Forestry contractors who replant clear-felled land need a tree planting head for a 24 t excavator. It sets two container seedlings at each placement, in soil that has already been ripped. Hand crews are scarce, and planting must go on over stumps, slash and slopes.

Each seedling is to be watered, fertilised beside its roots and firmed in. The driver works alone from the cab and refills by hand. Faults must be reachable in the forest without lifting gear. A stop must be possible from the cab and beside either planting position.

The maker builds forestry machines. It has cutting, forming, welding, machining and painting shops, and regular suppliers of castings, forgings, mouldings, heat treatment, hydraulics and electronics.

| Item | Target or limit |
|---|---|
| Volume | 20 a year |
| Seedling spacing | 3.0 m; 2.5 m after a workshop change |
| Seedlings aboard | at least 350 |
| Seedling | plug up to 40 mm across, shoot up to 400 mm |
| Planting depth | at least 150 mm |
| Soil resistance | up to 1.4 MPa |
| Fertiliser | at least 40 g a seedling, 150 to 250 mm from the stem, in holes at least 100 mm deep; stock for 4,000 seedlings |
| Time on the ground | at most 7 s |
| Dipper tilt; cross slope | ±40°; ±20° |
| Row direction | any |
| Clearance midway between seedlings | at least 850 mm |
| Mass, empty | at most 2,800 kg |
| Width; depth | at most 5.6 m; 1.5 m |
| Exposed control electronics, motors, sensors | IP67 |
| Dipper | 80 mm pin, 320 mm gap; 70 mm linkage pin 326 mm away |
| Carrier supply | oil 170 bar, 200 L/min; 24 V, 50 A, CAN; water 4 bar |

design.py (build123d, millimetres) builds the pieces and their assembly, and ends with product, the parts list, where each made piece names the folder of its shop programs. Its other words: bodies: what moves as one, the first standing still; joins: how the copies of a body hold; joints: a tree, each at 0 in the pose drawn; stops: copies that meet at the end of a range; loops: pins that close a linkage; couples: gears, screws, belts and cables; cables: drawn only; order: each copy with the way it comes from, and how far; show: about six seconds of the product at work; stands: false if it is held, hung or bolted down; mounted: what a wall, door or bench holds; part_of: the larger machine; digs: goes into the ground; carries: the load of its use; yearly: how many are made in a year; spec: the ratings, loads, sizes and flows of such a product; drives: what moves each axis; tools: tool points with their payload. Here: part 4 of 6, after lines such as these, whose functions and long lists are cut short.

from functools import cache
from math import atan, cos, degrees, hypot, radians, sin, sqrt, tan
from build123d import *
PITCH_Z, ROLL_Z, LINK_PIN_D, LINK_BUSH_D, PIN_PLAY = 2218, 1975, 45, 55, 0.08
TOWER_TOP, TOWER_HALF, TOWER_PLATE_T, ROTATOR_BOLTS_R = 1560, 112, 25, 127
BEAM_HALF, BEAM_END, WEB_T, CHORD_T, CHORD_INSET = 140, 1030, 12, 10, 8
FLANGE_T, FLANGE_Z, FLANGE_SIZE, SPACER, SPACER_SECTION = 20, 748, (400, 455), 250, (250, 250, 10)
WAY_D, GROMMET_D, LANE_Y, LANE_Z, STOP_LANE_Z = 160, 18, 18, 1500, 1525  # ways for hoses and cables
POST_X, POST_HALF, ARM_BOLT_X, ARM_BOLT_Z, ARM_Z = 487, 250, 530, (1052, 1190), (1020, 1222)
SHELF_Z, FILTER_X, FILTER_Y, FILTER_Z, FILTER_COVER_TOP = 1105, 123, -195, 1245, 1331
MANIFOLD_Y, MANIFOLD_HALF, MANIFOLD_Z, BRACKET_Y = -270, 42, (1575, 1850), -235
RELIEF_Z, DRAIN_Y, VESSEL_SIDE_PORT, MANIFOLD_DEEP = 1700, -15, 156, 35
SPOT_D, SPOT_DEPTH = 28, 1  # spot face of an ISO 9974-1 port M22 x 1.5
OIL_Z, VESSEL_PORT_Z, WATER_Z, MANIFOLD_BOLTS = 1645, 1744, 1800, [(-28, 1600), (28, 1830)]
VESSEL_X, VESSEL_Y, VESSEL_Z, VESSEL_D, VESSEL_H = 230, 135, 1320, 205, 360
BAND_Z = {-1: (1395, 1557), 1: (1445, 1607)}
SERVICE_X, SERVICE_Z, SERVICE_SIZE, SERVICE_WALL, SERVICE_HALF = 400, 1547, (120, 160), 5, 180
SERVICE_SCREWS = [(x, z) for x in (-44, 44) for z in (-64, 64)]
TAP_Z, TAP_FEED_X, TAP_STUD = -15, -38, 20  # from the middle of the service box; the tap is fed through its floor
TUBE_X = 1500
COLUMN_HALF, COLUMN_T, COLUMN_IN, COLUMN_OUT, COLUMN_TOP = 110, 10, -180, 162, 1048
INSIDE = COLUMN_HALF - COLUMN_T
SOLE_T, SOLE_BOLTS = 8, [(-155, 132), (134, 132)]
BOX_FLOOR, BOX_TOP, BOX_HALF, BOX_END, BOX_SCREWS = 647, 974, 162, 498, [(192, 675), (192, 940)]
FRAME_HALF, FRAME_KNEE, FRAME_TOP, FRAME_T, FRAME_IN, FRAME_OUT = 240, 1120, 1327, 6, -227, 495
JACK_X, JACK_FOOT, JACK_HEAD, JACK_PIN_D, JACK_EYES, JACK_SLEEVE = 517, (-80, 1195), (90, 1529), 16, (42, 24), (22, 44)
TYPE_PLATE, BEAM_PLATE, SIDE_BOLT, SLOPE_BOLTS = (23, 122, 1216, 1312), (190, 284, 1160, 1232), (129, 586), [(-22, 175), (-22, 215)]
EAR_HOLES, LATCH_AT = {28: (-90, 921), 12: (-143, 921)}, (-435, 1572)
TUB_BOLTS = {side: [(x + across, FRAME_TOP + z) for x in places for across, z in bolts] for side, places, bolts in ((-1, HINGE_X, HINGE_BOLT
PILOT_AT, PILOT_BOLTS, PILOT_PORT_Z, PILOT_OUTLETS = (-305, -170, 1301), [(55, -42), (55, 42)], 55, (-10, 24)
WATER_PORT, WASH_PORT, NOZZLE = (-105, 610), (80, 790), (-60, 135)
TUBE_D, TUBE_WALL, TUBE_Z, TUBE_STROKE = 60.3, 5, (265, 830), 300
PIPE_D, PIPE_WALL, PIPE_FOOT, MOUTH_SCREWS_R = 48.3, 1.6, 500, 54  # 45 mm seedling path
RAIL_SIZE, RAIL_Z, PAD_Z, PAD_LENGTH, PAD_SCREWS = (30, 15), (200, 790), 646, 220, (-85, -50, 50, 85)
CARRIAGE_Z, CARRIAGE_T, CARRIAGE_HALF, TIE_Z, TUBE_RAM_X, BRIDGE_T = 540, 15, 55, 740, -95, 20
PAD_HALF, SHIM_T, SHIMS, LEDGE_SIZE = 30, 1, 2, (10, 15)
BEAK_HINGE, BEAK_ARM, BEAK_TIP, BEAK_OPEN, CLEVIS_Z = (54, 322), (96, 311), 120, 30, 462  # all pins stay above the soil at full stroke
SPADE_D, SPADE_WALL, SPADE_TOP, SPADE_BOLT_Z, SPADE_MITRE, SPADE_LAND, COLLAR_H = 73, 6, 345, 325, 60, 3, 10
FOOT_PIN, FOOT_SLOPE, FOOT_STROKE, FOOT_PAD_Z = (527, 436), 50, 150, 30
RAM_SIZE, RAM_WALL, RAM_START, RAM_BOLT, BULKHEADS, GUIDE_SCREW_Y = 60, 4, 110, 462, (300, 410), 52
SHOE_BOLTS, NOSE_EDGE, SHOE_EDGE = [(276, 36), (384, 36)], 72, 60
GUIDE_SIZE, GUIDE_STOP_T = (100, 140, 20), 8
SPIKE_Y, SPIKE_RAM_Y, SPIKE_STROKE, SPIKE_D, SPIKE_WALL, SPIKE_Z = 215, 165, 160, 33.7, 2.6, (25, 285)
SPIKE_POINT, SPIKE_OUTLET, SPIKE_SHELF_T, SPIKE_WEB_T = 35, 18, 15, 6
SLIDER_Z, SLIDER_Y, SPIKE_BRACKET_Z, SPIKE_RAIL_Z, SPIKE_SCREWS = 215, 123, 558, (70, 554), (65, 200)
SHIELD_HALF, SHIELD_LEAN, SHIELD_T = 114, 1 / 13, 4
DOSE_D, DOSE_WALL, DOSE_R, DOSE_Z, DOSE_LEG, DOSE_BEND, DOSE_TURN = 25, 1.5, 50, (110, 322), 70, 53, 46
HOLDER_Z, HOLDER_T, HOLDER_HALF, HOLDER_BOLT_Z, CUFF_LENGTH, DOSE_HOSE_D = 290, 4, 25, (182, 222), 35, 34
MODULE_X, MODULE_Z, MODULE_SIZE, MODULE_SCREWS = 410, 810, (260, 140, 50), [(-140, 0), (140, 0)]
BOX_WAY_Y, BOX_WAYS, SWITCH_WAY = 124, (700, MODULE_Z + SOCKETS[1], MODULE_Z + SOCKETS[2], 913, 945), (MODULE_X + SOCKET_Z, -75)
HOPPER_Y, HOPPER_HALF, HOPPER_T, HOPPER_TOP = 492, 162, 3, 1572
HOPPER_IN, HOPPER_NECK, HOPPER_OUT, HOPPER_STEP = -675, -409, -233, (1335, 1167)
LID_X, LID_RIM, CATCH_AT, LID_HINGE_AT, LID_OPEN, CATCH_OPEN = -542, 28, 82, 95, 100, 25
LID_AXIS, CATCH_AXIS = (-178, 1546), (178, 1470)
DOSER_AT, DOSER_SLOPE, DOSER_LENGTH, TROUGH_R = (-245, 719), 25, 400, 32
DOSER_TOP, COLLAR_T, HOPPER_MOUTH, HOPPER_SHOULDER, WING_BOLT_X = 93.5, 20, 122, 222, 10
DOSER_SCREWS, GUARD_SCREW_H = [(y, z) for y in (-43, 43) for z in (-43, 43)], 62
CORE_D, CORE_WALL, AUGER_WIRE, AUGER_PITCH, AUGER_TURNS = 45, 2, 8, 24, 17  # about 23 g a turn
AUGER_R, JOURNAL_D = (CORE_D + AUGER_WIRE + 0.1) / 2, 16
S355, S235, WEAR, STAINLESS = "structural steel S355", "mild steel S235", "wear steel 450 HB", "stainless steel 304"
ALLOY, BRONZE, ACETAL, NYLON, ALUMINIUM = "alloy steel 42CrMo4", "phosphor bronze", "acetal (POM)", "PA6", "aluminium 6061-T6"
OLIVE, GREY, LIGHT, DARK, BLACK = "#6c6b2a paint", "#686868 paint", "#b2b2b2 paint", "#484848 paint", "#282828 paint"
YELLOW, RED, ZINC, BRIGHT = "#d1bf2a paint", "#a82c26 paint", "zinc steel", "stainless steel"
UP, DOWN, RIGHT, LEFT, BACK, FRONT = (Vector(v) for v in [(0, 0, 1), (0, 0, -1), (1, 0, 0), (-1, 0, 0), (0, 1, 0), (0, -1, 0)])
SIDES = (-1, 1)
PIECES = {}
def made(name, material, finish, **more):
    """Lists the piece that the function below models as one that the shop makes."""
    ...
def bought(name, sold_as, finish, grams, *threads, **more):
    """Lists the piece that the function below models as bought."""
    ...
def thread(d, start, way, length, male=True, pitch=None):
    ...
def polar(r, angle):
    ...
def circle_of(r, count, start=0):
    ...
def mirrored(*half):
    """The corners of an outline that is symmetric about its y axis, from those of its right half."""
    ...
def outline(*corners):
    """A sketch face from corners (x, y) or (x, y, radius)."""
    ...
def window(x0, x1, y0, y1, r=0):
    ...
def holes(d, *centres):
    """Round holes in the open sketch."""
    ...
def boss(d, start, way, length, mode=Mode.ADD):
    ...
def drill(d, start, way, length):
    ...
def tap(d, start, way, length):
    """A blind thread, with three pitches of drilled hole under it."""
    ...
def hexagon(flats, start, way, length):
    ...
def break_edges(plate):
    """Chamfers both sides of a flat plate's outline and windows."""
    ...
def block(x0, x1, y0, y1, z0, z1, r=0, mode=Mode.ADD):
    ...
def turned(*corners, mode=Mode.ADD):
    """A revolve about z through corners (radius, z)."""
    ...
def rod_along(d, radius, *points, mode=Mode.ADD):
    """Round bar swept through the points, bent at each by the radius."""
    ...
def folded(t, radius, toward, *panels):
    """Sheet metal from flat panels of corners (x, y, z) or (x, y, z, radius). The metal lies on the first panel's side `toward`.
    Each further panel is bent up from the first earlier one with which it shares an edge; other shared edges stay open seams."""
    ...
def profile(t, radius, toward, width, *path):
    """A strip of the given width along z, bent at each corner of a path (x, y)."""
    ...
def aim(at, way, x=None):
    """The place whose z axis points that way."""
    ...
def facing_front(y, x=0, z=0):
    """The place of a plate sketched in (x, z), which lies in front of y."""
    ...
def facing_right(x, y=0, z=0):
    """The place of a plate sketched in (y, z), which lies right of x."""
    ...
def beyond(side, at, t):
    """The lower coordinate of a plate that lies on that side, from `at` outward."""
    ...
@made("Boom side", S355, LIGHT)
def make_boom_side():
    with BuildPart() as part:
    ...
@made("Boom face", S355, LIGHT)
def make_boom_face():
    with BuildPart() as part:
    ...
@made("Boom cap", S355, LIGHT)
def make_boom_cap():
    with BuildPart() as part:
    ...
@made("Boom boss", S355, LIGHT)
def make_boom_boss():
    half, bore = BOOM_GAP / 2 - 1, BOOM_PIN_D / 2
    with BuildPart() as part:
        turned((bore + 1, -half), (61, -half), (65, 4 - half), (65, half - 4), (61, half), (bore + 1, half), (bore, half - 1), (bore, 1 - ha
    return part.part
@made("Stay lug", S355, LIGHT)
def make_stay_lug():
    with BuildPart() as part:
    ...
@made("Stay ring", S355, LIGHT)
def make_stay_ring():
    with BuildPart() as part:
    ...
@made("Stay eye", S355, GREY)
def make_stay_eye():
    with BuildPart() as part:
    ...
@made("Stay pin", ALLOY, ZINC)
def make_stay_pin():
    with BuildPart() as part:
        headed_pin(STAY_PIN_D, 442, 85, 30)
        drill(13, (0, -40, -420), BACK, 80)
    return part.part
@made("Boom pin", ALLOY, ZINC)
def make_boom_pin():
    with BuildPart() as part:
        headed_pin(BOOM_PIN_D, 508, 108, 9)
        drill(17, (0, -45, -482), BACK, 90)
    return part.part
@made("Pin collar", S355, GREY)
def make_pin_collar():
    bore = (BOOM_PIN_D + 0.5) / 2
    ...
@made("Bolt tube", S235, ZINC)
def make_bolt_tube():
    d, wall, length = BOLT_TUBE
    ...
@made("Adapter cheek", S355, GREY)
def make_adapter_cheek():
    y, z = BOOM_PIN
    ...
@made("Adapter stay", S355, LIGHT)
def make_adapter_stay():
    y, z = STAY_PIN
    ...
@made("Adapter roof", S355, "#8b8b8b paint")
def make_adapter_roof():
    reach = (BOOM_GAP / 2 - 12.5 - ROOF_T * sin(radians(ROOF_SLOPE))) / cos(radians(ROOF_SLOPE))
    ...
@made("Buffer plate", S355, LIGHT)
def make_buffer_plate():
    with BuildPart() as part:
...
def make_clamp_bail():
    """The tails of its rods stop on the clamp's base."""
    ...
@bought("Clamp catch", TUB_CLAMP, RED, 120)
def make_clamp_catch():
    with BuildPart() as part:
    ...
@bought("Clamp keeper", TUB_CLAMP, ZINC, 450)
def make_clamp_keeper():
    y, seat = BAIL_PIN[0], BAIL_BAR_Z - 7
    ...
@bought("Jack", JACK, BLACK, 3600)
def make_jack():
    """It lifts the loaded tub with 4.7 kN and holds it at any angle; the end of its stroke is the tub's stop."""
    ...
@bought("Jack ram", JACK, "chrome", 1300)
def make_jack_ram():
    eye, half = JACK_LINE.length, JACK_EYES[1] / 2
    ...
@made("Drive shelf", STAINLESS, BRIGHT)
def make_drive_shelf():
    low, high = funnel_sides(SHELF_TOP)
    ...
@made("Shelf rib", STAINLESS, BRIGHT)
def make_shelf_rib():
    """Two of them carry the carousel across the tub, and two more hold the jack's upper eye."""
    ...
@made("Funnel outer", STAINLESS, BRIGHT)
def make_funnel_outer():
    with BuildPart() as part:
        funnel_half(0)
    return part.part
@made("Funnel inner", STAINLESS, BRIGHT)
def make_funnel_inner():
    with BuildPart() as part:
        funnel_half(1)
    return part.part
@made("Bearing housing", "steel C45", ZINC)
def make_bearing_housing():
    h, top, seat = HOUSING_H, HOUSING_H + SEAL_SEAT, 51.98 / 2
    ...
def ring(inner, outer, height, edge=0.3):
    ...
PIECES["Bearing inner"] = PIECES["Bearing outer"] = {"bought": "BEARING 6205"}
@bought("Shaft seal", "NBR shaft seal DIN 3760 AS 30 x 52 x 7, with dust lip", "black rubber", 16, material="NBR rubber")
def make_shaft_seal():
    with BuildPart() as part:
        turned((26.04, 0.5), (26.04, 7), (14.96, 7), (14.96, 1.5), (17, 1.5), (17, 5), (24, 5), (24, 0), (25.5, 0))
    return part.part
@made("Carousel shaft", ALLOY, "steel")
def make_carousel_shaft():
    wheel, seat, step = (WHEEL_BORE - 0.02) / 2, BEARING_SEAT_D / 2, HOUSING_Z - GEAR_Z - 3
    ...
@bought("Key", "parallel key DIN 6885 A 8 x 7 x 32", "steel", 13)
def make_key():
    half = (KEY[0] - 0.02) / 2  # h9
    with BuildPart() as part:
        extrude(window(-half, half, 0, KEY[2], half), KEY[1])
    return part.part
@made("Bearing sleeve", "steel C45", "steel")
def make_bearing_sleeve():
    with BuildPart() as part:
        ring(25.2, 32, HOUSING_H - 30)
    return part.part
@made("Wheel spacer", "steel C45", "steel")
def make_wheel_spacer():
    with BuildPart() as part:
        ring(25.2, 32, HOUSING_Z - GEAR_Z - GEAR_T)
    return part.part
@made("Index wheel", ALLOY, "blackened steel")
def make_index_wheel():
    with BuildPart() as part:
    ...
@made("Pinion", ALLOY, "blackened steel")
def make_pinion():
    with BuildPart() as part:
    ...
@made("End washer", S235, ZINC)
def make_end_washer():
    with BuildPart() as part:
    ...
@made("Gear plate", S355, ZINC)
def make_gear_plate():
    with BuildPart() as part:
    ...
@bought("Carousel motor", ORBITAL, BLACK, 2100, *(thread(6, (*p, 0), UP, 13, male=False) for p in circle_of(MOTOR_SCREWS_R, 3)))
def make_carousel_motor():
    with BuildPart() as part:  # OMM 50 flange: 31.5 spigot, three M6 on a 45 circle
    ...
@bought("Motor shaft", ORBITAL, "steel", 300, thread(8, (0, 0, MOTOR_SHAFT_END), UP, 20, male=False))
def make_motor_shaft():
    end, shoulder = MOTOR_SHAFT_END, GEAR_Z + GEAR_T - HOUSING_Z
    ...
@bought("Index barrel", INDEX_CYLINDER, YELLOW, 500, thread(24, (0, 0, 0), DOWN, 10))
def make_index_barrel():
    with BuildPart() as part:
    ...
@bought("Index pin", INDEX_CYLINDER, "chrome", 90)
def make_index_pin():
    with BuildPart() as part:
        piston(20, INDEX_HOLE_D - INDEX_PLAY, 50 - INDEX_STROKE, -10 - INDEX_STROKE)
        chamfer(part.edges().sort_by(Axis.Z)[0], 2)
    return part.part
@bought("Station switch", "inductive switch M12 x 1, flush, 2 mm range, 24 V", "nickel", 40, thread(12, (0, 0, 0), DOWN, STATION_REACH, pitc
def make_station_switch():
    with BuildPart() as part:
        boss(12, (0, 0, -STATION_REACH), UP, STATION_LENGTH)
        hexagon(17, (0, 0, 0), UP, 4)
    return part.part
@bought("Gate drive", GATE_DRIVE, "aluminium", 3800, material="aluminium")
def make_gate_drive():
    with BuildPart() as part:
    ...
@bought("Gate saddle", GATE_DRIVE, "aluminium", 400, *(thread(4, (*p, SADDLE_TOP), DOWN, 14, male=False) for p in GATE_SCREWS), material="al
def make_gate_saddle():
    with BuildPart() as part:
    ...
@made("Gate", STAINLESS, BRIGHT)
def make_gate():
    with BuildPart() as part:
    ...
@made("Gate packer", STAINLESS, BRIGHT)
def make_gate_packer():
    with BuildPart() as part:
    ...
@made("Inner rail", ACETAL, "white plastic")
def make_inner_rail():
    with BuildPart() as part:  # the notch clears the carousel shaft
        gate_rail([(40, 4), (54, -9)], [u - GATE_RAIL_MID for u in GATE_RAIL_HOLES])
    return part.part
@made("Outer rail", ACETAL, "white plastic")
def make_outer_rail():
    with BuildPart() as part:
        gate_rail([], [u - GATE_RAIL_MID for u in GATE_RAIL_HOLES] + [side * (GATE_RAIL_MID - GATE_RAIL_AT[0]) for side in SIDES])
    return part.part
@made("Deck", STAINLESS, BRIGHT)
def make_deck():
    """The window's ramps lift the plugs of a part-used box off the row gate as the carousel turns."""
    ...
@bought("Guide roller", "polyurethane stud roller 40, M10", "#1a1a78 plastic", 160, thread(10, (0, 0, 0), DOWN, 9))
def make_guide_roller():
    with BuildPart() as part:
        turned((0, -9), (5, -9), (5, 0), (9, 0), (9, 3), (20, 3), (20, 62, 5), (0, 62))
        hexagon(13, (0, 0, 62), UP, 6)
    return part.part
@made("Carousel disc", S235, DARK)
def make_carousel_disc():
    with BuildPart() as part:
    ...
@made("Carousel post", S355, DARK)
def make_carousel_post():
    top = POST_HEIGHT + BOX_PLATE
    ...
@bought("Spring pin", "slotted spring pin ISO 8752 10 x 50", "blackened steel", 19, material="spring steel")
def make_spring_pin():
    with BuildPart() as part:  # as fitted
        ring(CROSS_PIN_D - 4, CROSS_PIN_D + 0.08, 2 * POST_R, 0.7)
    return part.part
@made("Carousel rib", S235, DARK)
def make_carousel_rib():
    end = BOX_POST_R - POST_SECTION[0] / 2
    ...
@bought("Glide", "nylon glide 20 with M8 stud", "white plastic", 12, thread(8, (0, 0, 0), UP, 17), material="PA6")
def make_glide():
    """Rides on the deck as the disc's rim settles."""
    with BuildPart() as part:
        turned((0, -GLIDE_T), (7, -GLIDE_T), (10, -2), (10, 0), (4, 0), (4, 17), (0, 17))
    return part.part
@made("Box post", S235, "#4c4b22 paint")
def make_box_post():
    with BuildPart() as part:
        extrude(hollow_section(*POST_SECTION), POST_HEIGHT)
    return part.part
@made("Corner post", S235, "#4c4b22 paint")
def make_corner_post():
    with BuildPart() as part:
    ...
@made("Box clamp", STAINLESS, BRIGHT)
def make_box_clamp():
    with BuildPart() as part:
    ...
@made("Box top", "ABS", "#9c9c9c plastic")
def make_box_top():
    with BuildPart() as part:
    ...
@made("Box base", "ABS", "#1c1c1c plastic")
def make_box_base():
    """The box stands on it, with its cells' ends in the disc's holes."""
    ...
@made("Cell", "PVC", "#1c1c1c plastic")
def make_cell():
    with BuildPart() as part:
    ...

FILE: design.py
# ---------------------------------------------------------------- hoppers and dosers
DOSER = Pos(DOSER_AT[0], 0, DOSER_AT[1]) * Rot(0, DOSER_SLOPE, 0)
MOUTH_HALF, HOPPER_FLANGE_Z = TROUGH_R + 4, DOSER_TOP + COLLAR_T


def over_doser(x, height):
    """z of the line that runs at a height above the dosing screw."""
    return DOSER_AT[1] + (height - (x - DOSER_AT[0]) * sin(radians(DOSER_SLOPE))) / cos(radians(DOSER_SLOPE))


def hopper_end(x, lift):
    """Corners (y, z) of the V at the bottom of an end wall."""
    mouth, shoulder = over_doser(x, HOPPER_MOUTH + lift), over_doser(x, HOPPER_SHOULDER)
    return [(HOPPER_HALF, shoulder), (MOUTH_HALF, mouth), (-MOUTH_HALF, mouth), (-HOPPER_HALF, shoulder)]


def hopper_side(side):
    y, ends = side * HOPPER_HALF, (HOPPER_IN, HOPPER_OUT)
    shoulder = [(x, y, over_doser(x, HOPPER_SHOULDER)) for x in ends]
    folded(HOPPER_T, HOPPER_T, BACK * side, [*shoulder, (HOPPER_OUT, y, HOPPER_STEP[1]), (HOPPER_NECK, y, HOPPER_STEP[0]), (HOPPER_NECK, y, HOPPER_TOP), (HOPPER_IN, y, HOPPER_TOP)],
           [*shoulder, *((x, side * MOUTH_HALF, over_doser(x, HOPPER_MOUTH)) for x in ends[::-1])])


@made("Hopper front", STAINLESS, BLACK)
def make_hopper_front():
    with BuildPart() as part:
        hopper_side(-1)
    return part.part


@made("Hopper back", STAINLESS, BLACK)
def make_hopper_back():
    with BuildPart() as part:
        hopper_side(1)
    return part.part


@made("Hopper inner wall", STAINLESS, "#8b8b8b paint")
def make_hopper_inner_wall():
    with BuildPart() as part:
        with BuildSketch():
            add(outline(*hopper_end(HOPPER_IN, -1.2), (-HOPPER_HALF, HOPPER_TOP), (HOPPER_HALF, HOPPER_TOP)))
        extrude(amount=HOPPER_T)
    return part.part


@made("Hopper outer wall", STAINLESS, "#8b8b8b paint")
def make_hopper_outer_wall():
    half, (upper, lower) = HOPPER_HALF, HOPPER_STEP
    with BuildPart() as part:
        folded(HOPPER_T, HOPPER_T, RIGHT, [(HOPPER_OUT, *c) for c in [*hopper_end(HOPPER_OUT, -2.5), (-half, lower), (half, lower)]],
               [(HOPPER_OUT, -half, lower), (HOPPER_OUT, half, lower), (HOPPER_NECK, half, upper), (HOPPER_NECK, -half, upper)],
               [(HOPPER_NECK, -half, upper), (HOPPER_NECK, half, upper), (HOPPER_NECK, half, HOPPER_TOP), (HOPPER_NECK, -half, HOPPER_TOP)])
    return part.part


def doser_plate(start, grille=False):
    """A flange between hopper and doser, with the granules' way and the wing bolt's hole. The grille keeps fingers from the screw."""
    first, half = 5 - DOSER_LENGTH, TROUGH_R - 2
    slots = [window(first + 115 * k, first + 115 * k + 110, y, y + 11, 2) for k in range(3) for y in (-29.5, -13.5, 2.5, 18.5)]
    with BuildSketch() as sketch:
        add(window(start, 30, -70, 70, 8))
        add(slots if grille else window(first, -55, -half, half, 10), mode=Mode.SUBTRACT)
        holes(11, (WING_BOLT_X, 0))
    return sketch.sketch


@made("Hopper flange", STAINLESS, BRIGHT)
def make_hopper_flange():
    with BuildPart() as part:
        extrude(doser_plate(-545, grille=True), 6)
    return part.part


@made("Doser collar", ACETAL, "#a8a8a8 plastic")
def make_doser_collar():
    with BuildPart() as part:
        extrude(doser_plate(-445), COLLAR_T)
        for side in SIDES:
            for x in (-380, -180):
                block(x, x + 150, side * 52, side * 80, 0, COLLAR_T, 6, Mode.SUBTRACT)
    return part.part


@made("Doser flange", STAINLESS, BRIGHT)
def make_doser_flange():
    with BuildPart() as part:
        extrude(doser_plate(-445), 8)
    return part.part


@made("Doser hook", STAINLESS, BRIGHT)
def make_doser_hook():
    lip = DOSER_TOP - 8
    with BuildPart() as part:
        with BuildSketch():
            add(outline((-500, HOPPER_FLANGE_Z), (-500, lip - 22, 8), (-425, lip - 22, 5), (-425, lip - 3), (-432, lip), (-445, lip), (-445, HOPPER_FLANGE_Z)))
        extrude(amount=12)
    return part.part


@made("Wing sleeve", STAINLESS, BRIGHT)
def make_wing_sleeve():
    with BuildPart() as part:
        ring(10.5, 20, 55, 0.5)
    return part.part


BEARER_X = (-745, -290)


@made("Hopper bearer", STAINLESS, GREY)
def make_hopper_bearer():
    half, depth = (ARM_Z[1] - ARM_Z[0]) / 2 + 6, HOPPER_Y - HOPPER_HALF - HOPPER_T - BEARER_Y
    with BuildPart() as part:
        profile(6, 9, FRONT, BEARER_X[1] - BEARER_X[0], (depth, half), (0, half), (0, -half), (depth, -half))
        for z in ARM_BOLT_Z:
            for x in (ARM_BOLTS[-1][0] - TUBE_X, STAY_BOLT_X):
                drill(17, (0, z - sum(ARM_Z) / 2, x - BEARER_X[0]), RIGHT, 6)
    return part.part


@made("Trough", STAINLESS, GREY)
def make_trough():
    r, top = TROUGH_R, DOSER_TOP - 8
    with BuildPart() as part:
        with BuildSketch():
            add(outline((r + 4, top), (r, top), (r, -r, r), (-r, -r, r), (-r, top), (-r - 4, top), (-r - 4, -r - 4, r + 4), (r + 4, -r - 4, r + 4)))
        extrude(amount=DOSER_LENGTH - 12)
    return part.part


def doser_end():
    with BuildSketch() as sketch:
        add(outline(*mirrored((65, -58, 10), (65, DOSER_TOP - 8))))
    return sketch.sketch


def guard_threads():
    for side in SIDES:
        tap(6, (side * 65, GUARD_SCREW_H, 6), LEFT * side, 16)


@made("Doser head", STAINLESS, GREY)
def make_doser_head():
    with BuildPart() as part:
        with BuildSketch():
            add(doser_end())
            holes(2 * TROUGH_R, (0, 0))
            holes(6, *DOSER_SCREWS)
        extrude(amount=12)
        guard_threads()
    return part.part


@made("Doser tail", STAINLESS, GREY)
def make_doser_tail():
    with BuildPart() as part:
        extrude(doser_end(), 12)
        drill(18, (0, 0, 0), UP, 12)
        guard_threads()
    return part.part


GUARD_SCREWS = [(-6, GUARD_SCREW_H), (-DOSER_LENGTH - 6, GUARD_SCREW_H)]


def doser_guard_blank():
    with BuildPart() as part:
        with BuildSketch():
            add(outline((4, 84), (-420, 84), (-424, 10, 8), (-418, -2), (-400, -82, 10), (-10, -100, 20), (128, -172, 4), (60, -70), (4, -58)))
            holes(6.6, *GUARD_SCREWS)
        extrude(amount=3)
    return part.part


@made("Doser guard", STAINLESS, GREY)
def make_doser_guard():
    with BuildPart() as part:
        add(doser_guard_blank())
        break_edges(part)
    return part.part


OUTLET, OUTLET_PORT = (104, 60), 36  # one and a half turns of the screw lie in a closed bore before the port


@made("Outlet block", ALUMINIUM, "aluminium")
def make_outlet_block():
    side, length = OUTLET
    with BuildPart() as part:
        with BuildSketch():
            Rectangle(side, side)
            holes(2 * TROUGH_R, (0, 0))
            holes(6.6, *DOSER_SCREWS)
        extrude(amount=length)
        drill(24, (0, -side / 2, OUTLET_PORT), BACK, side / 2)
    return part.part


TAIL_DROP, TAIL_REACH, TAIL_BEND, TAIL_TURN = 36, 55, 60, 40  # the outlet falls at over 45 degrees, the hose at 37


def on_tail(along):
    """A point of the elbow's outlet leg."""
    rise, out = polar(along, TAIL_BEND)
    return Vector(out, 0, TAIL_DROP + rise)


@bought("Hose tail", "stainless 60 degree swivel elbow M24 x 1.5 with 1 inch hose tail and clip", BRIGHT, 260, thread(24, (0, 0, 0), DOWN, 16), material="stainless steel")
def make_hose_tail():
    corner, end = on_tail(0), on_tail(TAIL_REACH)
    with BuildPart() as part:
        boss(24, (0, 0, 0), DOWN, 16)
        hexagon(32, (0, 0, 0), UP, 10)
        rod_along(28, 40, (0, 0, 10), corner, end)
        boss(44, end, corner - end, 14)
        rod_along(20, 40, (0, 0, -16), corner, end, mode=Mode.SUBTRACT)
    return part.part


def tail_place(side):
    """The elbow under a doser's outlet, turned toward the column."""
    return aim((OUTLET_PORT, 0, -OUTLET[0] / 2), DOWN, polar(1, -side * TAIL_TURN))


DOSER_MOTOR = "planetary gear motor 24 V 90 W, 60 rpm, 12 N m, with Hall pulse sensor, IP67"


@bought("Doser gearhead", DOSER_MOTOR, "aluminium", 1700)
def make_doser_gearhead():
    with BuildPart() as part:
        block(-52, 52, -52, 52, 0, 6, 6)
        boss(76, (0, 0, 6), UP, 74)
        turned((0, 0), (7.05, 0), (7.05, 19.9), (12.1, 19.9), (12.1, 40.1), (0, 40.1), mode=Mode.SUBTRACT)
        for screw in DOSER_SCREWS:
            drill(6.6, (*screw, 0), UP, 6)
    return part.part


@bought("Doser motor", DOSER_MOTOR, "#63686e paint", 2600)
def make_doser_motor():
    with BuildPart() as part:
        turned((0, 80), (46, 80), (46, 104), (52, 108), (52, 124), (49, 128), (49, 136), (52, 140), (52, 152), (48, 158), (46, 226, 14), (0, 226))
    return part.part


@bought("Doser shaft", DOSER_MOTOR, "steel", 120)
def make_doser_shaft():
    with BuildPart() as part:
        turned((0, -28), (6.99, -28), (6.99, 20), (12, 20), (12, 40), (0, 40))
        block(6, 8, -8, 8, -28, -2, mode=Mode.SUBTRACT)
    return part.part


HUB_LENGTH, HUB_SCREW = 40, 32


@made("Auger hub", STAINLESS, BRIGHT)
def make_auger_hub():
    with BuildPart() as part:
        ring(14, CORE_D, HUB_LENGTH, 0.5)
        drill(8, (0, 0, HUB_SCREW), RIGHT, AUGER_R)
    return part.part


CORE_START, CORE_END = OUTLET[1] - 2 - HUB_LENGTH, 8 - DOSER_LENGTH


@made("Auger core", STAINLESS, BRIGHT)
def make_auger_core():
    """Fills the flight's middle, so that no granules run through while it stands."""
    with BuildPart() as part:
        with BuildSketch():
            Circle(CORE_D / 2)
            holes(CORE_D - 2 * CORE_WALL, (0, 0))
        extrude(amount=CORE_START - CORE_END)
    return part.part


@made("Auger journal", STAINLESS, BRIGHT)
def make_auger_journal():
    r = (JOURNAL_D - PIN_PLAY) / 2
    with BuildPart() as part:
        turned((0, 0), (CORE_D / 2, 0), (CORE_D / 2, 6), (r, 6), (r, 19), (r - 1, 20), (0, 20))
    return part.part


@bought("Auger bush", "flanged polymer plain bearing 16 x 18 x 12", "#8a8a8a plastic", 2, material="PA6")
def make_auger_bush():
    with BuildPart() as part:
        turned((JOURNAL_D / 2, -11), (8.6, -11), (9.05, -10), (9.05, 0), (12, 0), (12, 1), (JOURNAL_D / 2, 1))  # 0.1 over its reamed bore
    return part.part


@made("Auger", STAINLESS, BRIGHT)
def make_auger():
    path = Edge.make_helix(AUGER_PITCH, AUGER_PITCH * AUGER_TURNS, AUGER_R)
    with BuildPart() as part:  # the flight
        with BuildSketch(Plane(path @ 0, z_dir=BACK)):
            Circle(AUGER_WIRE / 2)
        sweep(path=path, is_frenet=True)
    return part.part


LID_HALF = ((HOPPER_NECK - HOPPER_IN) / 2 + HOPPER_T + 3, HOPPER_HALF + HOPPER_T + 3)


@made("Hopper lid", STAINLESS, BRIGHT)
def make_hopper_lid():
    corners = [(x * LID_HALF[0], y * LID_HALF[1]) for x, y in ((-1, -1), (1, -1), (1, 1), (-1, 1))]
    with BuildPart() as part:
        folded(1.5, 1.5, UP, [(*c, 0) for c in corners], *([(*a, 0), (*b, 0), (*b, -LID_RIM), (*a, -LID_RIM)] for a, b in zip(corners, corners[1:] + corners[:1])))
    return part.part


LID_HINGE, CATCH = "stainless weld-on lid hinge with 100 degree stop and 5 N m friction pin", "stainless over-centre catch with keeper"
RIM_GAP, WALL_GAP = -LID_AXIS[0] - LID_HALF[1] - 1.5, -LID_AXIS[0] - HOPPER_HALF - HOPPER_T


@bought("Lid hinge", LID_HINGE, BRIGHT, 70, material="stainless steel")
def make_lid_hinge():
    stop = [Vector(RIM_GAP, z).rotate(Axis.Z, LID_OPEN) for z in (14, 22)]
    with BuildPart() as part:
        leaf = outline((WALL_GAP, -45), (WALL_GAP, -14), (5, -8), (5, 5, 4), (-6, 5), *((p.X, p.Y) for p in stop), (stop[1].X, -4), (6, -45))
        extrude(Plane.YZ * leaf, 8, both=True)
        drill(6.1, (-8, 0, 0), RIGHT, 16)
    return part.part


@bought("Lid hinge pin", LID_HINGE, BRIGHT, 40, material="stainless steel")
def make_lid_hinge_pin():
    with BuildPart() as part:
        boss(6, (-16, 0, 0), RIGHT, 32)
        for side in SIDES:
            extrude(Plane.YZ.offset(side * 12.1) * outline((-6, -6, 5), (RIM_GAP, -2), (RIM_GAP, 24), (-6, 6, 4)), 4, both=True)
    return part.part


CATCH_REACH = HOPPER_TOP - 16 - CATCH_AXIS[1]


@bought("Catch base", CATCH, BRIGHT, 60, material="stainless steel")
def make_catch_base():
    heel = [Vector(-3, z).rotate(Axis.Z, -CATCH_OPEN) for z in (-9, -14)]
    with BuildPart() as part:
        block(-22, 22, -WALL_GAP, 2 - WALL_GAP, -18, 58)
        block(-6, 6, -WALL_GAP, -3, 36, 50)
        extrude(Plane.YZ * outline((-WALL_GAP, -18), *((p.X, p.Y) for p in heel[::-1]), (-WALL_GAP, heel[0].Y)), 6, both=True)
        for side in SIDES:
            block(side * 19.1, side * 22, -WALL_GAP, 7, -7, 30)
        boss(4, (-22, 0, 0), RIGHT, 44)
    return part.part


@bought("Catch lever", CATCH, "#9aa2ac paint", 70, material="stainless steel")
def make_catch_lever():
    with BuildPart() as part:
        extrude(Plane.XZ.offset(3) * outline(*mirrored((10, -16), (19, -4), (19, 52), (8, 62))), -8)
        extrude(Plane.XZ.offset(3) * outline((0, 56), (16, CATCH_REACH - 4, 5), (0, CATCH_REACH + 12, 6), (-16, CATCH_REACH - 4, 5)), -4)
        drill(15, (0, -3, CATCH_REACH - 3), BACK, 4)
        drill(4.1, (-20, 0, 0), RIGHT, 40)
    return part.part


@bought("Catch keeper", CATCH, BRIGHT, 4, material="stainless steel")
def make_catch_keeper():
    with BuildPart() as part:
        boss(8, (0, -RIM_GAP, CATCH_REACH), BACK, RIM_GAP + 2)
    return part.part


# ---------------------------------------------------------------- standard fasteners
FLATS = {6: 10, 8: 13, 10: 16, 12: 18, 16: 24, 20: 30}
STANDARDS = {"Bolt": "ISO4017", "Cap screw": "ISO4762", "Sunk screw": "ISO10642", "Set screw": "ISO4026", "Lock nut": "ISO7040", "Washer": "ISO7089"}
WASHERS = {6: (6.4, 12, 1.6), 10: (10.5, 20, 2), 20: (21, 37, 3)}  # bore, diameter, thickness


@cache
def make_fastener(name):
    """A screw stands with its bearing face on z = 0 and its shank down; a nut or standoff stands on z = 0."""
    kind, size = name.rsplit(" M", 1)
    d, length = (*map(int, size.split("x")), 0)[:2]
    with BuildPart() as part:
        if kind == "Bolt":
            hexagon(FLATS[d], (0, 0, 0), UP, {6: 4, 8: 5.3, 10: 6.4, 12: 7.5, 16: 10, 20: 12.5}[d])
        elif kind == "Cap screw":
            boss({3: 5.5, 4: 7, 6: 10, 8: 13, 10: 16, 12: 18}[d], (0, 0, 0), UP, d)
        elif kind == "Sunk screw":
            turned((0, 0), (1.12 * d, 0), (d / 2, -0.62 * d), (0, -0.62 * d))
        elif kind == "Lock nut":
            height, top = {8: (6.8, 9.2), 10: (8.4, 11.4), 12: (10.8, 14.4), 16: (14.8, 19.6), 20: (18, 24)}[d]
            hexagon(FLATS[d], (0, 0, 0), UP, height)
            boss(0.9 * FLATS[d], (0, 0, height), UP, top - height)
        elif kind == "Wing nut":
            turned((0, 0), (10, 0), (8, 13), (0, 13))
            extrude(Plane.XZ * outline(*mirrored((8, 4), (25, 14), (25, 26, 4), (14, 26, 4), (6, 13))), 2, both=True)
        elif kind == "Standoff":
            hexagon(13, (0, 0, 0), UP, length)
            tap(d, (0, 0, length), DOWN, 16)
        if kind == "Washer":
            bore, outer, t = WASHERS[d]
            turned((bore / 2, 0), (outer / 2, 0), (outer / 2, t), (bore / 2, t))
        elif kind.endswith("nut"):
            drill(d, (0, 0, 0), UP, 30)
        else:
            boss(d, (0, 0, 0), DOWN, 8 if kind == "Standoff" else length)
        if kind.endswith("screw"):
            top = d if kind == "Cap screw" else 0
            extrude(Plane((0, 0, top), z_dir=DOWN) * outline(*circle_of((0.45 if top else 0.3) * d, 6)), 0.4 * d, mode=Mode.SUBTRACT)
    return part.part


def fastener(name):
    """Lists a fastener by its name, such as Bolt M12x30."""
    kind, size = name.rsplit(" M", 1)
    if kind == "Standoff":
        d, length = map(int, size.split("x"))
        PIECES[name] = {"bought": f"stainless hexagon standoff M{size}, male and female", "finish": BRIGHT, "material": "stainless steel", "grams": length,
                        "threads": [thread(d, (0, 0, 0), DOWN, 8), thread(d, (0, 0, length), DOWN, 16, male=False)]}
    elif kind == "Wing nut":
        PIECES[name] = {"bought": f"stainless wing nut M{size} with nylon insert", "finish": BRIGHT, "material": "stainless steel", "grams": 35, "threads": [thread(int(size), (0, 0, 0), UP, 13, male=False)]}
    else:
        PIECES[name] = {"bought": f"{STANDARDS[kind]} M{size}"}
    return name


WASHER_T = 2


@bought("Wide washer", "large washer ISO 7093 M8", ZINC, 6)
def make_wide_washer():
    with BuildPart() as part:
        boss(24, (0, 0, 0), UP, WASHER_T)
        drill(8.4, (0, 0, 0), UP, WASHER_T)
    return part.part


@bought("Grommet", "push-in rubber grommet 18 x 13", "black rubber", 3, material="EPDM rubber")
def make_grommet():
    with BuildPart() as part:
        turned((6.5, -9), (GROMMET_D / 2 - 0.5, -9), (GROMMET_D / 2 + 0.2, -8), (GROMMET_D / 2 + 0.2, 0), (12, 0), (12, 2), (6.5, 2))
    return part.part


PIECES["Clip"] = {"bought": "DIN6799 9"}


@cache
def make_clip():
    with BuildPart() as part:
        with BuildSketch():
            Circle(9.25)
            holes(9, (0, 0))
            add(outline((0, -3.7), (10, -3.9), (10, 3.9), (0, 3.7)), mode=Mode.SUBTRACT)
        extrude(amount=1.1)
    return part.part


# ---------------------------------------------------------------- putting it together
PLACES, BODIES, JOINS, ORDER = {}, {"boom": []}, [], []
JOINTS, STOPS, DRIVES, LOOPS, COUPLES, TOOLS, DIGS, CARRIES, CABLES = [], [], [], [], [], [], [], [], []
HERE = Location()


def numbers(vector):
    return [round(v, 4) + 0 for v in vector]


class Bench:
    """Notes each copy as the fitter puts it in: its place, its body, its joins and the way that it comes from."""

    def __init__(self, body, frame=HERE, steps=ORDER):
        self.body, self.frame, self.steps = body, frame, steps

    def at(self, frame=HERE, body=None):
        """The same work, seen from another frame or for another body."""
        return Bench(body or self.body, self.frame * frame, self.steps)

    def aside(self, frame=HERE, body=None):
        """A group that is built aside and fitted as one."""
        return Bench(body or self.body, self.frame * frame, [])

    def point(self, *p):
        return numbers((self.frame * Pos(*p)).position)

    def way(self, v):
        return numbers((self.frame * Pos(v)).position - self.frame.position)

    def lay(self, piece, place=HERE, body=None, **joins):
        PLACES.setdefault(piece, []).append(self.frame * place)
        name = f"{piece}-{len(PLACES[piece])}"
        BODIES.setdefault(body or self.body, []).append(name)
        JOINS.extend([name, other, kind] for kind, others in joins.items() for other in ([others] if isinstance(others, str) else others))
        return name

    def step(self, names, way, travel):
        """`way` is a direction, or a list of moves from the place outward."""
        moves = {"path": [self.way(Vector(move)) for move in way]} if isinstance(way, list) else {"from": self.way(way.normalized()), "travel": travel}
        self.steps.append({"put": names, **(moves if self.steps else {})})
        return names

    def put(self, piece, place=HERE, way=UP, travel=100, body=None, **joins):
        return self.step([self.lay(piece, place, body, **joins)], way, travel)[0]

    def pair(self, fixed, moving, body, place, way, travel):
        """The two parts of a bought unit."""
        return self.step([self.lay(fixed, place), self.lay(moving, place, body)], way, travel)

    def screws(self, name, spots, out, before=None):
        """Screws, nuts or standoffs that come in from `out`; `before` lists the moves that bring them there, from their place outward.
        Every thread without a lock nut gets medium threadlocker."""
        travel = 12 if name.startswith("Standoff") else int(name.rsplit(" M", 1)[1].partition("x")[2] or 25) + 2
        return self.step([self.lay(fastener(name), aim(spot, out)) for spot in spots], [out * travel, *before] if before else out, travel)

    def screws_on_plastic(self, name, spots, out, before=None):
        """Screws whose wide washers spread the preload."""
        self.step([self.lay("Wide washer", aim(spot, out)) for spot in spots], [out * 25, *before] if before else out, 25)
        self.screws(name, [Vector(spot) + out * WASHER_T for spot in spots], out, before)

    def screws_on_washers(self, name, spots, out):
        d = int(name.rsplit(" M", 1)[1].partition("x")[0])
        self.screws(f"Washer M{d}", spots, out)
        self.screws(name, [Vector(spot) + out * WASHERS[d][2] for spot in spots], out)

    def weld_nuts(self, name, wall, spots, out):
        self.step([self.lay(name, aim(spot, out), weld=wall) for spot in spots], out, 30)

    def grommets(self, wall, spots, out):
        self.step([self.lay("Grommet", aim(spot, out), press=wall) for spot in spots], out, 12)

    def fit(self, group, title, way, travel):
        self.steps.append({"group": title, "steps": group.steps})
        self.step(["@" + title], way, travel)

    def hose(self, d, *corners, bend=3.5, finish="black rubber"):
        """A hose or cable through corners (x, y, z) or (x, y, z, body), bent at each to so many diameters."""
        points, bodies = [Vector(c[:3]) for c in corners], [c[3] if len(c) > 3 else self.body for c in corners]
        way = [(bodies[0], points[0], points[1] - points[0])]
        for body, before, p, after in zip(bodies[1:], points, points[1:], points[2:]):
            a, b = (p - before).normalized(), (after - p).normalized()
            half, r = radians(a.get_angle(b)) / 2, bend * d
            way += [(body, p - a * (r * tan(half)), a), (body, p + (b - a).normalized() * (r / cos(half) - r), a + b), (body, p + b * (r * tan(half)), b)]
        way.append((bodies[-1], points[-1], points[-1] - points[-2]))
        CABLES.append({"d": d, "finish": finish, "through": [[body, self.point(*p), self.way(v.normalized())] for body, p, v in way]})

    def joint(self, name, kind, on, at, axis, span=None, stop=None, **more):
        JOINTS.append({"name": name, "type": kind, "on": on, "moves": name, "at": self.point(*at), "axis": self.way(axis), **({"range": list(span)} if span else {}), **more})
        STOPS.extend({"joint": name, "at": end, "between": list(stop)} for end in (span if stop else ()))


def drive(joint, by, rated, peak, speed, brake=True):
    # No drive has a friction brake: shut valves, a spring or a self-locking screw hold it without current
    DRIVES.append({"joint": joint, "by": list(by), "rated": rated, "peak": peak, "speed": speed, "brake": brake})


def front_or_back(side, at, t, **shift):
    """The place of a plate sketched in (x, z), on that side of the middle plane, from `at` outward."""
    return facing_front(beyond(side, at, t) + t, **shift)


def left_or_right(side, at, t, **shift):
    return facing_right(beyond(side, at, t), **shift)


def half_turn(side):
    return Rot(0, 0, 90 - 90 * side)

def build_beam(bench):
    """All welds are MAG fillets."""
    web = bench.put("Beam web", front_or_back(1, WEB_INSIDE, WEB_T))
    chords = [bench.put("Bottom chord", facing_front(WEB_INSIDE), FRONT, weld=web)]
    chords += [bench.put("Top chord", half_turn(s) * facing_front(WEB_INSIDE), FRONT, weld=web) for s in SIDES]
    front = bench.put("Beam web", front_or_back(-1, WEB_INSIDE, WEB_T), FRONT, weld=chords)
    tower = bench.put("Tower plate", Pos(0, 0, TOWER_TOP), weld=[web, front])
    bench.put("Hose bracket", weld=tower)
    shelf = bench.put("Filter shelf", Pos(0, 0, SHELF_Z - 8), FRONT, weld=front)
    bench.put("Cover tab", facing_front(-243, z=SHELF_Z), weld=shelf)
    bench.put("Beam plate", facing_front(-BEAM_HALF), FRONT, 20, glue=front)
    for side, chord in zip(SIDES, chords[1:]):
        half = bench.at(half_turn(side))
        half.put("Beam flange", facing_right(BEAM_END, z=FLANGE_Z), RIGHT, weld=[web, front, chords[0], chord])
        half.put("Hopper post", weld=[web, front])
        plate = half.put("Vessel plate", facing_front(5), RIGHT, weld=chord)
        half.put("Accumulator console", front_or_back(side, WEB_INSIDE, WEB_T), weld=web)
        box = half.put("Service box", facing_front(0, SERVICE_X, SERVICE_Z), RIGHT, weld=plate)
        for end in SIDES:
            half.put("Service frame", front_or_back(end, SERVICE_HALF, 8, x=SERVICE_X, z=SERVICE_Z), BACK * end, weld=box)
        half.grommets(chord, [(TOWER_HALF - CHORD_INSET, *lane) for lane in LANES], RIGHT)
        half.grommets(box, [(SERVICE_X - SERVICE_SIZE[0] / 2, *lane) for lane in LANES], LEFT)
        for end in SIDES:
            half.grommets(box, [(SERVICE_X + TAP_FEED_X, 0, SERVICE_Z + end * SERVICE_SIZE[1] / 2)], UP * end)


def feed_place(side):
    """The two feed elbows lean apart, so that a free length of hose runs round each side of the rotator."""
    return aim((side * ROTOR_PORTS[1], MANIFOLD_Y + PORT_Y, OIL_Z), BACK, RIGHT * side)


def fit_hydraulics(bench):
    bench.step([bench.lay("Filter head"), *(bench.lay("Filter bowl", Pos(s * FILTER_X, FILTER_Y, 1190)) for s in SIDES)], UP, 130)
    bench.screws("Bolt M12x120", [(s * 60, -245, FILTER_Z) for s in SIDES], FRONT)
    bench.put("Filter cover", way=[(0, 0, 62), (0, -250, 0)])
    bench.screws("Bolt M8x20", [(s * FILTER_X, FILTER_Y, FILTER_COVER_TOP) for s in SIDES], UP)
    bench.screws("Bolt M10x16", [(0, -258, SHELF_Z + 30)], FRONT)
    for side in SIDES:
        bands = {}
        for end, heights in BAND_Z.items():
            bands[end] = [bench.put("Vessel band", Pos(side * VESSEL_X, end * VESSEL_Y, z) * half_turn(-end), BACK * end, 40) for z in heights]
            bench.screws("Lock nut M12", [(side * VESSEL_X, -5 * end, z) for z in heights], FRONT * end)
        bench.put("Water vessel", Pos(side * VESSEL_X, -VESSEL_Y, VESSEL_Z), travel=400, clamp=bands[-1])
        bench.put("Vessel elbow", Pos(side * VESSEL_X, -VESSEL_Y, VESSEL_Z) * aim(VESSEL_INLET, FRONT, UP), FRONT, 20)
        rear = Pos(side * VESSEL_X, VESSEL_Y, VESSEL_Z)
        bench.put("Accumulator", rear, travel=400, clamp=bands[1])
        bench.put("Safety block", rear * Pos(0, 0, VESSEL_H) * half_turn(side), travel=20)
        box, (w, h) = bench.at(half_turn(side) * Pos(SERVICE_X, 0, SERVICE_Z)), SERVICE_SIZE
        box.put("Junction", Pos(0, 0, h / 2 - 5), [(0, 0, -30), (0, -300, 0)])
        box.screws("Bolt M6x16", [(0, y, h / 2) for y in JUNCTION_SCREWS], UP)
        box.put("Hand valve", aim((w / 2, 0, TAP_Z), RIGHT, DOWN), RIGHT, 30)
        box.put("Bulkhead nut", aim((w / 2 - 5, 0, TAP_Z), LEFT), [(-35, 0, 0), (0, -220, 0)])
        box.put("Safety relay", Pos(0, RELAY_Y, SERVICE_WALL - h / 2), [(0, 0, 25), (0, 200, 0)])
        box.screws("Bolt M6x16", [(x, RELAY_Y, -h / 2) for x in RELAY_SCREWS], DOWN)
        for end in SIDES:
            cover = box.put("Service cover", front_or_back(end, SERVICE_HALF + 8, 3), BACK * end)
            box.screws("Bolt M8x12", [(x, end * (SERVICE_HALF + 11), z) for x, z in SERVICE_SCREWS], BACK * end)
            if side < 0 < end:
                bench.put("Cover latch", facing_front(-SERVICE_HALF - 11, *LATCH_AT), FRONT, 20, weld=cover)
    manifold = bench.aside(Pos(0, MANIFOLD_Y, 0))
    manifold.put("Manifold")
    for side, valve in zip(SIDES, ("Vessel valve", "Vessel valve tee")):
        for piece, z in (("Oil elbow", OIL_Z), (valve, VESSEL_PORT_Z), ("Hose nipple", WATER_Z)):
            manifold.put(piece, aim((side * PORT_X, 0, z), RIGHT * side, DOWN), RIGHT * side, 20)
    manifold.put("Relief valve", aim((0, -PORT_Y, RELIEF_Z), FRONT), FRONT, 20)
    manifold.put("Drain valve", aim((0, DRAIN_Y, MANIFOLD_Z[0] + SPOT_DEPTH), DOWN, RIGHT), DOWN, 20)
    manifold.put("Inlet hose", Pos(0, 0, PORT_TOP), travel=20)
    manifold.put("Water inlet", Pos(0, 0, PORT_TOP + 105), travel=20)
    bench.fit(manifold, "manifold", FRONT, 200)
    bench.screws("Cap screw M10x90", [(x, MANIFOLD_Y - MANIFOLD_DEEP, z) for x, z in MANIFOLD_BOLTS], FRONT)
    bench.screws("Lock nut M10", [(x, BRACKET_Y + 8, z) for x, z in MANIFOLD_BOLTS], BACK, [(-45, 0, 0), (0, 0, 450)])
    for side in SIDES:
        bench.put("Feed elbow", feed_place(side), BACK, 25)


def weld_column(bench):
    back = bench.put("Side plate", front_or_back(1, INSIDE, COLUMN_T))
    foot = bench.at(FOOT.location)
    bench.put("Tube rail", Pos(0, INSIDE - RAIL_SIZE[1] / 2, RAIL_Z[0]), FRONT, weld=back)
    bench.weld_nuts("Sole nut", back, [(x, INSIDE, z) for x, z in SOLE_BOLTS], FRONT)
    between = [bench.put("Inboard wall", facing_right(COLUMN_IN), FRONT, weld=back), bench.put("Mid wall", facing_right(COLUMN_OUT - 8), FRONT, weld=back)]
    between += [bench.put("Cylinder bridge", Pos(TUBE_RAM_X, 0, COLUMN_TOP - BRIDGE_T), FRONT, weld=back)]
    for along, guide in zip(BULKHEADS, GUIDE_AT):
        between.append(foot.put("Bulkhead", Pos(0, 0, along), BACK, weld=back))
        foot.step([foot.lay("Guide stop", Pos(s * (GUIDE_SIZE[0] + GUIDE_STOP_T + 0.2) / 2, 0, guide), weld=between[-1]) for s in SIDES], BACK, 200)
    head = foot.put("Head plate", Pos(0, 0, -52), BACK, weld=back)
    for side in SIDES:
        foot.put("Foot lug", front_or_back(side, 13, 10), UP, weld=head)
    between += [head, foot.put("Nose plate", facing_right(NOSE_EDGE - 6), BACK, weld=back)]
    half = bench.aside()
    front = half.put("Side plate", front_or_back(-1, INSIDE, COLUMN_T), weld=between)
    half.put("Tube rail", Pos(0, RAIL_SIZE[1] / 2 - INSIDE, RAIL_Z[0]), BACK, weld=front)
    half.weld_nuts("Sole nut", front, [(x, -INSIDE, z) for x, z in SOLE_BOLTS], BACK)
    bench.fit(half, front + " with rail", FRONT, 100)
    plates = [front, back]
    bench.put("Tapped flange", facing_right(COLUMN_IN - FLANGE_T, z=FLANGE_Z), LEFT, weld=plates)
    floor = bench.put("Box floor", Pos(0, 0, BOX_FLOOR - 10), weld=plates)
    wall = bench.put("Box wall", way=RIGHT, weld=[*plates, floor])
    for side in SIDES:
        bench.weld_nuts("Weld nut", wall, [(x, side * (BOX_HALF - 6), z) for x, z in BOX_SCREWS], FRONT * side)
    bench.put("Module plate", aim((MODULE_X - 6, 0, MODULE_Z), RIGHT, UP), weld=floor)
    for side, plate in zip(SIDES, plates):
        bench.put("Spike bracket", half_turn(side) * Pos(0, 0, SPIKE_BRACKET_Z), BACK * side, weld=plate)
        bench.put("Column ear", front_or_back(side, COLUMN_HALF, 8), BACK * side, weld=plate)
    frame = bench.put("Frame", weld=plates)
    ends = [bench.put("Frame end", facing_right(x), travel=300, weld=frame) for x in (FRAME_IN, FRAME_OUT - FRAME_T)]
    bench.put("Hopper stay", way=LEFT, weld=ends[0])
    bench.put("Hose guard", way=LEFT, weld=[frame, ends[0]])
    bench.weld_nuts("Sole nut", ends[1], [(FRAME_OUT - FRAME_T, *JACK_FOOT)], LEFT)
    bench.put("Frame apron", facing_front(FRAME_HALF - FRAME_T - 0.2), travel=250, weld=frame)
    bench.put("Jack bracket", Pos(FRAME_OUT, *JACK_FOOT), travel=200, weld=ends[1])
    for side, spots in TUB_BOLTS.items():
        bench.weld_nuts("Weld nut", frame, [(x, side * (FRAME_HALF - FRAME_T), z) for x, z in spots], FRONT * side)
    bench.put("Box hood", way=RIGHT, travel=400, weld=[frame, wall])
    bench.grommets(wall, [(COLUMN_OUT, s * BOX_WAY_Y, z) for s in SIDES for z in BOX_WAYS], LEFT)
    bench.grommets(floor, [(*SWITCH_WAY, BOX_FLOOR)], UP)
    bench.put("Type plate", facing_front(FRAME_HALF + 1), BACK, 20, glue=frame)
    bench.screws("Bolt M6x10", [on_frame_slope(*spot) for spot in SLOPE_BOLTS], FRAME_SLOPE.cross(RIGHT))
    for side in SIDES:
        bench.screws_on_washers("Bolt M10x12", [(SIDE_BOLT[0], side * COLUMN_HALF, SIDE_BOLT[1])], BACK * side)
    return frame, ends[0]


def fit_water(bench):
    """One nozzle waters the seedling, the other washes the beak; a hose joins each to the elbow on its valve."""
    for side, valve, nozzle_name, (x, z), (plug_x, plug_z), way in ((-1, "Water valve", "Nozzle", WATER_PORT, WASH_PORT, DOWN), (1, "Wash valve", "Wash nozzle", WASH_PORT, WATER_PORT, LEFT)):
        bench.put(valve, aim((x, side * COLUMN_HALF, z), BACK * side, LEFT * side), BACK * side, 35)
        bench.put("Port plug", aim((plug_x, side * COLUMN_HALF, plug_z), BACK * side, LEFT * side), BACK * side, 20)
        bench.put("Hose elbow", aim((x, side * ELBOW_AT, z), FRONT * side, way), [(0, -side * 30, 0), (0, 0, -z - 50)])
        bench.put(nozzle_name, aim((COLUMN_IN + 10, -side * NOZZLE[0], NOZZLE[1]), RIGHT, BACK), [(15, 0, 0), (0, 0, -250)])


def fit_pilot_valve(bench, frame_end):
    bench.put("Valve shelf", Pos(0, 0, -8), LEFT, weld=frame_end)
    bench.put("Pilot valve")
    bench.screws("Bolt M8x25", [(*p, 16) for p in PILOT_BOLTS], UP)


def fit_tube(bench, tag):
    tube, beak, link, rod = (f"{tag} {name}" for name in ("tube", "beak", "drawbar", "beak rod"))
    slide = bench.aside(body=tube)
    pipe = slide.put("Planting tube", Pos(0, 0, TUBE_Z[0]))
    plates = [slide.put("Carriage plate", Pos(0, 0, CARRIAGE_Z), travel=320, weld=pipe), slide.put("Carriage tie", Pos(0, 0, TIE_Z), travel=120, weld=pipe)]
    for side in SIDES:
        cheek = slide.put("Carriage cheek", front_or_back(side, CARRIAGE_HALF, 10, z=PAD_Z), BACK * side, weld=plates)
        ledges = [(s * (PAD_HALF + LEDGE_SIZE[0] / 2 + 0.1), side * (CARRIAGE_HALF + 10), PAD_Z) for s in SIDES]
        slide.step([slide.lay("Pad ledge", aim(spot, BACK * side, RIGHT), weld=cheek) for spot in ledges], BACK * side, 30)
    slide.put("Spade collar", Pos(0, 0, SPADE_TOP), DOWN, weld=pipe)
    lug = slide.put("Beak lug", facing_front(5), RIGHT, weld=pipe)
    slide.put("Pivot bush", facing_front(5, *BEAK_HINGE), FRONT, 20, press=lug)
    spade = slide.put("Beak spade", way=DOWN)
    for side in SIDES:
        slide.screws("Bolt M8x12", [(0, side * SPADE_D / 2, SPADE_BOLT_Z)], BACK * side)
        for k in range(SHIMS, 0, -1):
            slide.put("Pad shim", aim((0, side * (PAD_BACK - k * SHIM_T), PAD_Z), BACK * side, RIGHT), BACK * side)
        slide.put("Slide pad", aim((0, side * PAD_BACK, PAD_Z), BACK * side, RIGHT), BACK * side)
        slide.screws_on_plastic("Cap screw M8x20", [(0, side * (PAD_BACK + PAD_SEAT), PAD_Z + z) for z in PAD_SCREWS], BACK * side)
    jaw = slide.aside(body=beak)
    lid = jaw.put("Beak jaw", MOUTH.location)
    for side in SIDES:
        jaw.put("Beak lever", front_or_back(side, 6, 6), RIGHT, weld=lid)
    slide.fit(jaw, beak, RIGHT, 100)
    arm_x, arm_z = BEAK_ARM
    cylinder = slide.pair("Beak barrel", "Beak rod", rod, Pos(arm_x, 0, CARRIAGE_Z + CARRIAGE_T), UP, 80)
    slide.put("Rod clevis", Pos(arm_x, 0, CLEVIS_Z), DOWN, 30, rod)
    drawbar = slide.aside(body=link)
    bar = drawbar.put("Drawbar", facing_front(5, arm_x, arm_z))
    drawbar.step([drawbar.lay("Pivot bush", facing_front(5, arm_x, z), press=bar) for z in (arm_z, CLEVIS_Z)], FRONT, 20)
    slide.fit(drawbar, link, RIGHT, 100)
    for (x, z), body in ((BEAK_HINGE, beak), (BEAK_ARM, beak), ((arm_x, CLEVIS_Z), rod)):
        slide.put("Beak pin", facing_front(-12, x, z), FRONT, 40, body)
        slide.put("Clip", aim((x, BEAK_PIN_GRIP - 12, z), BACK, LEFT), RIGHT, 20, body)
    ram = slide.at(body="beam").pair("Tube barrel", "Tube rod", tube, Pos(TUBE_RAM_X, 0, TUBE_GLAND), UP, 50)
    slide.screws("Lock nut M16", [(TUBE_RAM_X, 0, CARRIAGE_Z)], DOWN)
    bench.fit(slide, tube, DOWN, 1100)
    bench.screws_on_washers("Lock nut M20", [(TUBE_RAM_X, 0, FRAME_FLOOR)], UP)
    drop = bench.aside()
    mouth = drop.put("Pipe mouth", Pos(0, 0, FRAME_FLOOR))
    drop.put("Drop pipe", Pos(0, 0, PIPE_FOOT), DOWN, weld=mouth)
    bench.fit(drop, f"{tag} drop pipe", UP, 900)
    bench.screws_on_washers("Cap screw M6x16", [(*p, FRAME_FLOOR + 8) for p in circle_of(MOUTH_SCREWS_R, 4, 45)], UP)
    bench.joint(tube, "slide", "beam", (0, 0, PAD_Z), DOWN, (0, TUBE_STROKE), ram)
    bench.joint(beak, "hinge", tube, (BEAK_HINGE[0], 0, BEAK_HINGE[1]), FRONT, (0, BEAK_OPEN))
    bench.joint(link, "hinge", beak, (arm_x, 0, arm_z), FRONT)
    bench.joint(rod, "slide", tube, (arm_x, 0, CLEVIS_Z), UP, (0, BEAK_STROKE))
    LOOPS.append({"between": [link, rod], "at": bench.point(arm_x, 0, CLEVIS_Z), "axis": bench.way(FRONT)})
    drive(tube, ram, 9600, 13600, 250)  # 32 mm bore at 120 and 170 bar
    drive(beak, cylinder, 170, 240, 90)  # 337 mm2 at 120 and 170 bar on a 42 mm arm
    TOOLS.append({"on": spade, "at": bench.point((SPADE_LAND - SPADE_D) / 2, 0, BEAK_TIP), "payload_kg": 0.07})
    DIGS.extend(BODIES[beak] + BODIES[link] + [spade, pipe])


def fit_foot(bench, tag):
    name, foot = f"{tag} foot", bench.at(FOOT.location)
    through_window = [(0, 0, -68), (-220, 0, -20), (0, 300, 0)]
    for along, face, out, way in ((GUIDE_AT[0], GUIDE_AT[0], DOWN, through_window), (GUIDE_AT[1], GUIDE_AT[1] + GUIDE_SIZE[2], UP, [(0, 0, 300)])):
        foot.put("Ram guide", Pos(0, 0, along), [out * 32, *way])
        foot.screws_on_plastic("Bolt M8x30", [(0, s * GUIDE_SCREW_Y, face) for s in SIDES], out, way)
    group = bench.aside(body=name)
    ram = group.put("Ram", FOOT.location)
    pad = group.put("Foot pad", Pos(on_foot(RAM_END, 0)[0], 0, FOOT_PAD_Z), DOWN, weld=ram)
    cylinder = group.at(FOOT.location, "beam").pair("Foot barrel", "Foot rod", name, aim((0, 0, FOOT_GLAND), DOWN, RIGHT), DOWN, 400)
    group.at(FOOT.location).screws("Bolt M12x75", [(0, RAM_SIZE / 2, RAM_BOLT)], BACK)
    group.at(FOOT.location).screws("Lock nut M12", [(0, -RAM_SIZE / 2, RAM_BOLT)], FRONT)
    foot.fit(group, name, UP, 600)
    foot.screws("Bolt M16x70", [(0, 23, 0)], BACK)
    foot.screws("Lock nut M16", [(0, -23, 0)], FRONT)
    foot.put("Wear shoe", way=RIGHT)
    for side in SIDES:
        foot.screws("Bolt M10x16", [(across, side * (COLUMN_HALF + 5), along) for along, across in SHOE_BOLTS], BACK * side)
    foot.joint(name, "slide", "beam", (0, 0, sum(BULKHEADS) / 2), UP, (0, FOOT_STROKE), cylinder)
    drive(name, cylinder, 3000, 4000, 200)  # 32 mm bore, reduced to 37 bar and relieved at 50
    DIGS.extend([ram, pad])


def fit_spike(bench, name, side):
    wall = bench.at(half_turn(side))
    cylinder = bench.pair("Spike barrel", "Spike rod", name, Pos(0, side * SPIKE_RAM_Y, SPIKE_GLAND), BACK * side, 100)
    wall.put("Nose nut", aim((0, SPIKE_RAM_Y, SPIKE_BRACKET_Z), DOWN), DOWN, 200)
    wall.put("Push rod", Pos(0, SPIKE_RAM_Y, SLIDER_Z + SPIKE_SHELF_T), DOWN, 30, name)
    group = wall.aside(body=name)
    slider = group.put("Spike slider", facing_front(SLIDER_Y + 10, z=SLIDER_Z))
    shelf = group.put("Spike shelf", Pos(0, 0, SLIDER_Z), BACK, weld=slider)
    spike = group.put("Spike", Pos(0, SPIKE_Y, SPIKE_FOOT), travel=250, weld=shelf)
    shoe = group.put("Spike shoe", Pos(0, SPIKE_Y, SPIKE_LIP), DOWN, 30, weld=spike)
    web = group.put("Spike web", facing_front(SPIKE_Y + SPIKE_WEB_T / 2, z=SPIKE_LIP), DOWN, 40, weld=shoe)
    DIGS.extend([spike, shoe, web, group.put("Spike point", Pos(0, SPIKE_Y, SPIKE_LIP - SPIKE_OUTLET), DOWN, 30, weld=web)])
    wall.fit(group, name, DOWN, 150)
    wall.at(body=name).screws("Bolt M12x30", [(0, SPIKE_RAM_Y, SLIDER_Z)], DOWN)
    for way in (RIGHT, LEFT):
        wall.put("Spike rail", aim((0, COLUMN_HALF, SPIKE_RAIL_MID), BACK, way), way, 30)
    wall.screws_on_plastic("Cap screw M8x45", [(s * SPIKE_SCREWS[0], COLUMN_HALF + SPIKE_RAIL[2], SPIKE_RAIL_MID + k * SPIKE_SCREWS[1]) for s in SIDES for k in SIDES], BACK)
    wall.joint(name, "slide", "beam", (0, SLIDER_Y + 5, SLIDER_Z + 54), DOWN, (0, SPIKE_STROKE), cylinder)
    drive(name, cylinder, 4000, 4800, 250)  # 32 mm bore, reduced to 50 bar and relieved at 60


def fit_sole(bench, tag):
    group = bench.aside()
    sole = group.put("Sole")
    for side in SIDES:
        cheek = group.put("Sole cheek", front_or_back(side, COLUMN_HALF, 8), weld=sole)
        group.put("Spike shield", half_turn(side), weld=[sole, cheek])
    bench.fit(group, f"{tag} sole", DOWN, 400)
    for side in SIDES:
        bench.screws("Bolt M16x35", [(x, side * (COLUMN_HALF + 8), z) for x, z in SOLE_BOLTS], BACK * side)


def fit_dose_pipe(bench, name, side):
    group, wall, mouth = bench.aside(), bench.at(half_turn(side)), on_dose_pipe(DOSE_LEG)
    holder = group.put("Pipe holder", half_turn(side))
    leg = group.at(dose_place(side))
    pipe = leg.put("Dose pipe", travel=200, weld=holder)
    leg.put("Hose cuff", aim(mouth, mouth - on_dose_pipe(0), BACK), mouth - on_dose_pipe(0), 50, clamp=pipe)
    bench.fit(group, name, UP, 200)
    wall.screws("Bolt M8x20", [on_wing(z, SHIELD_T + HOLDER_T) for z in HOLDER_BOLT_Z], WING_OUT)
    wall.screws("Lock nut M8", [on_wing(z) for z in HOLDER_BOLT_Z], -WING_OUT, [(0, 0, 40), (0, 300, 0)])
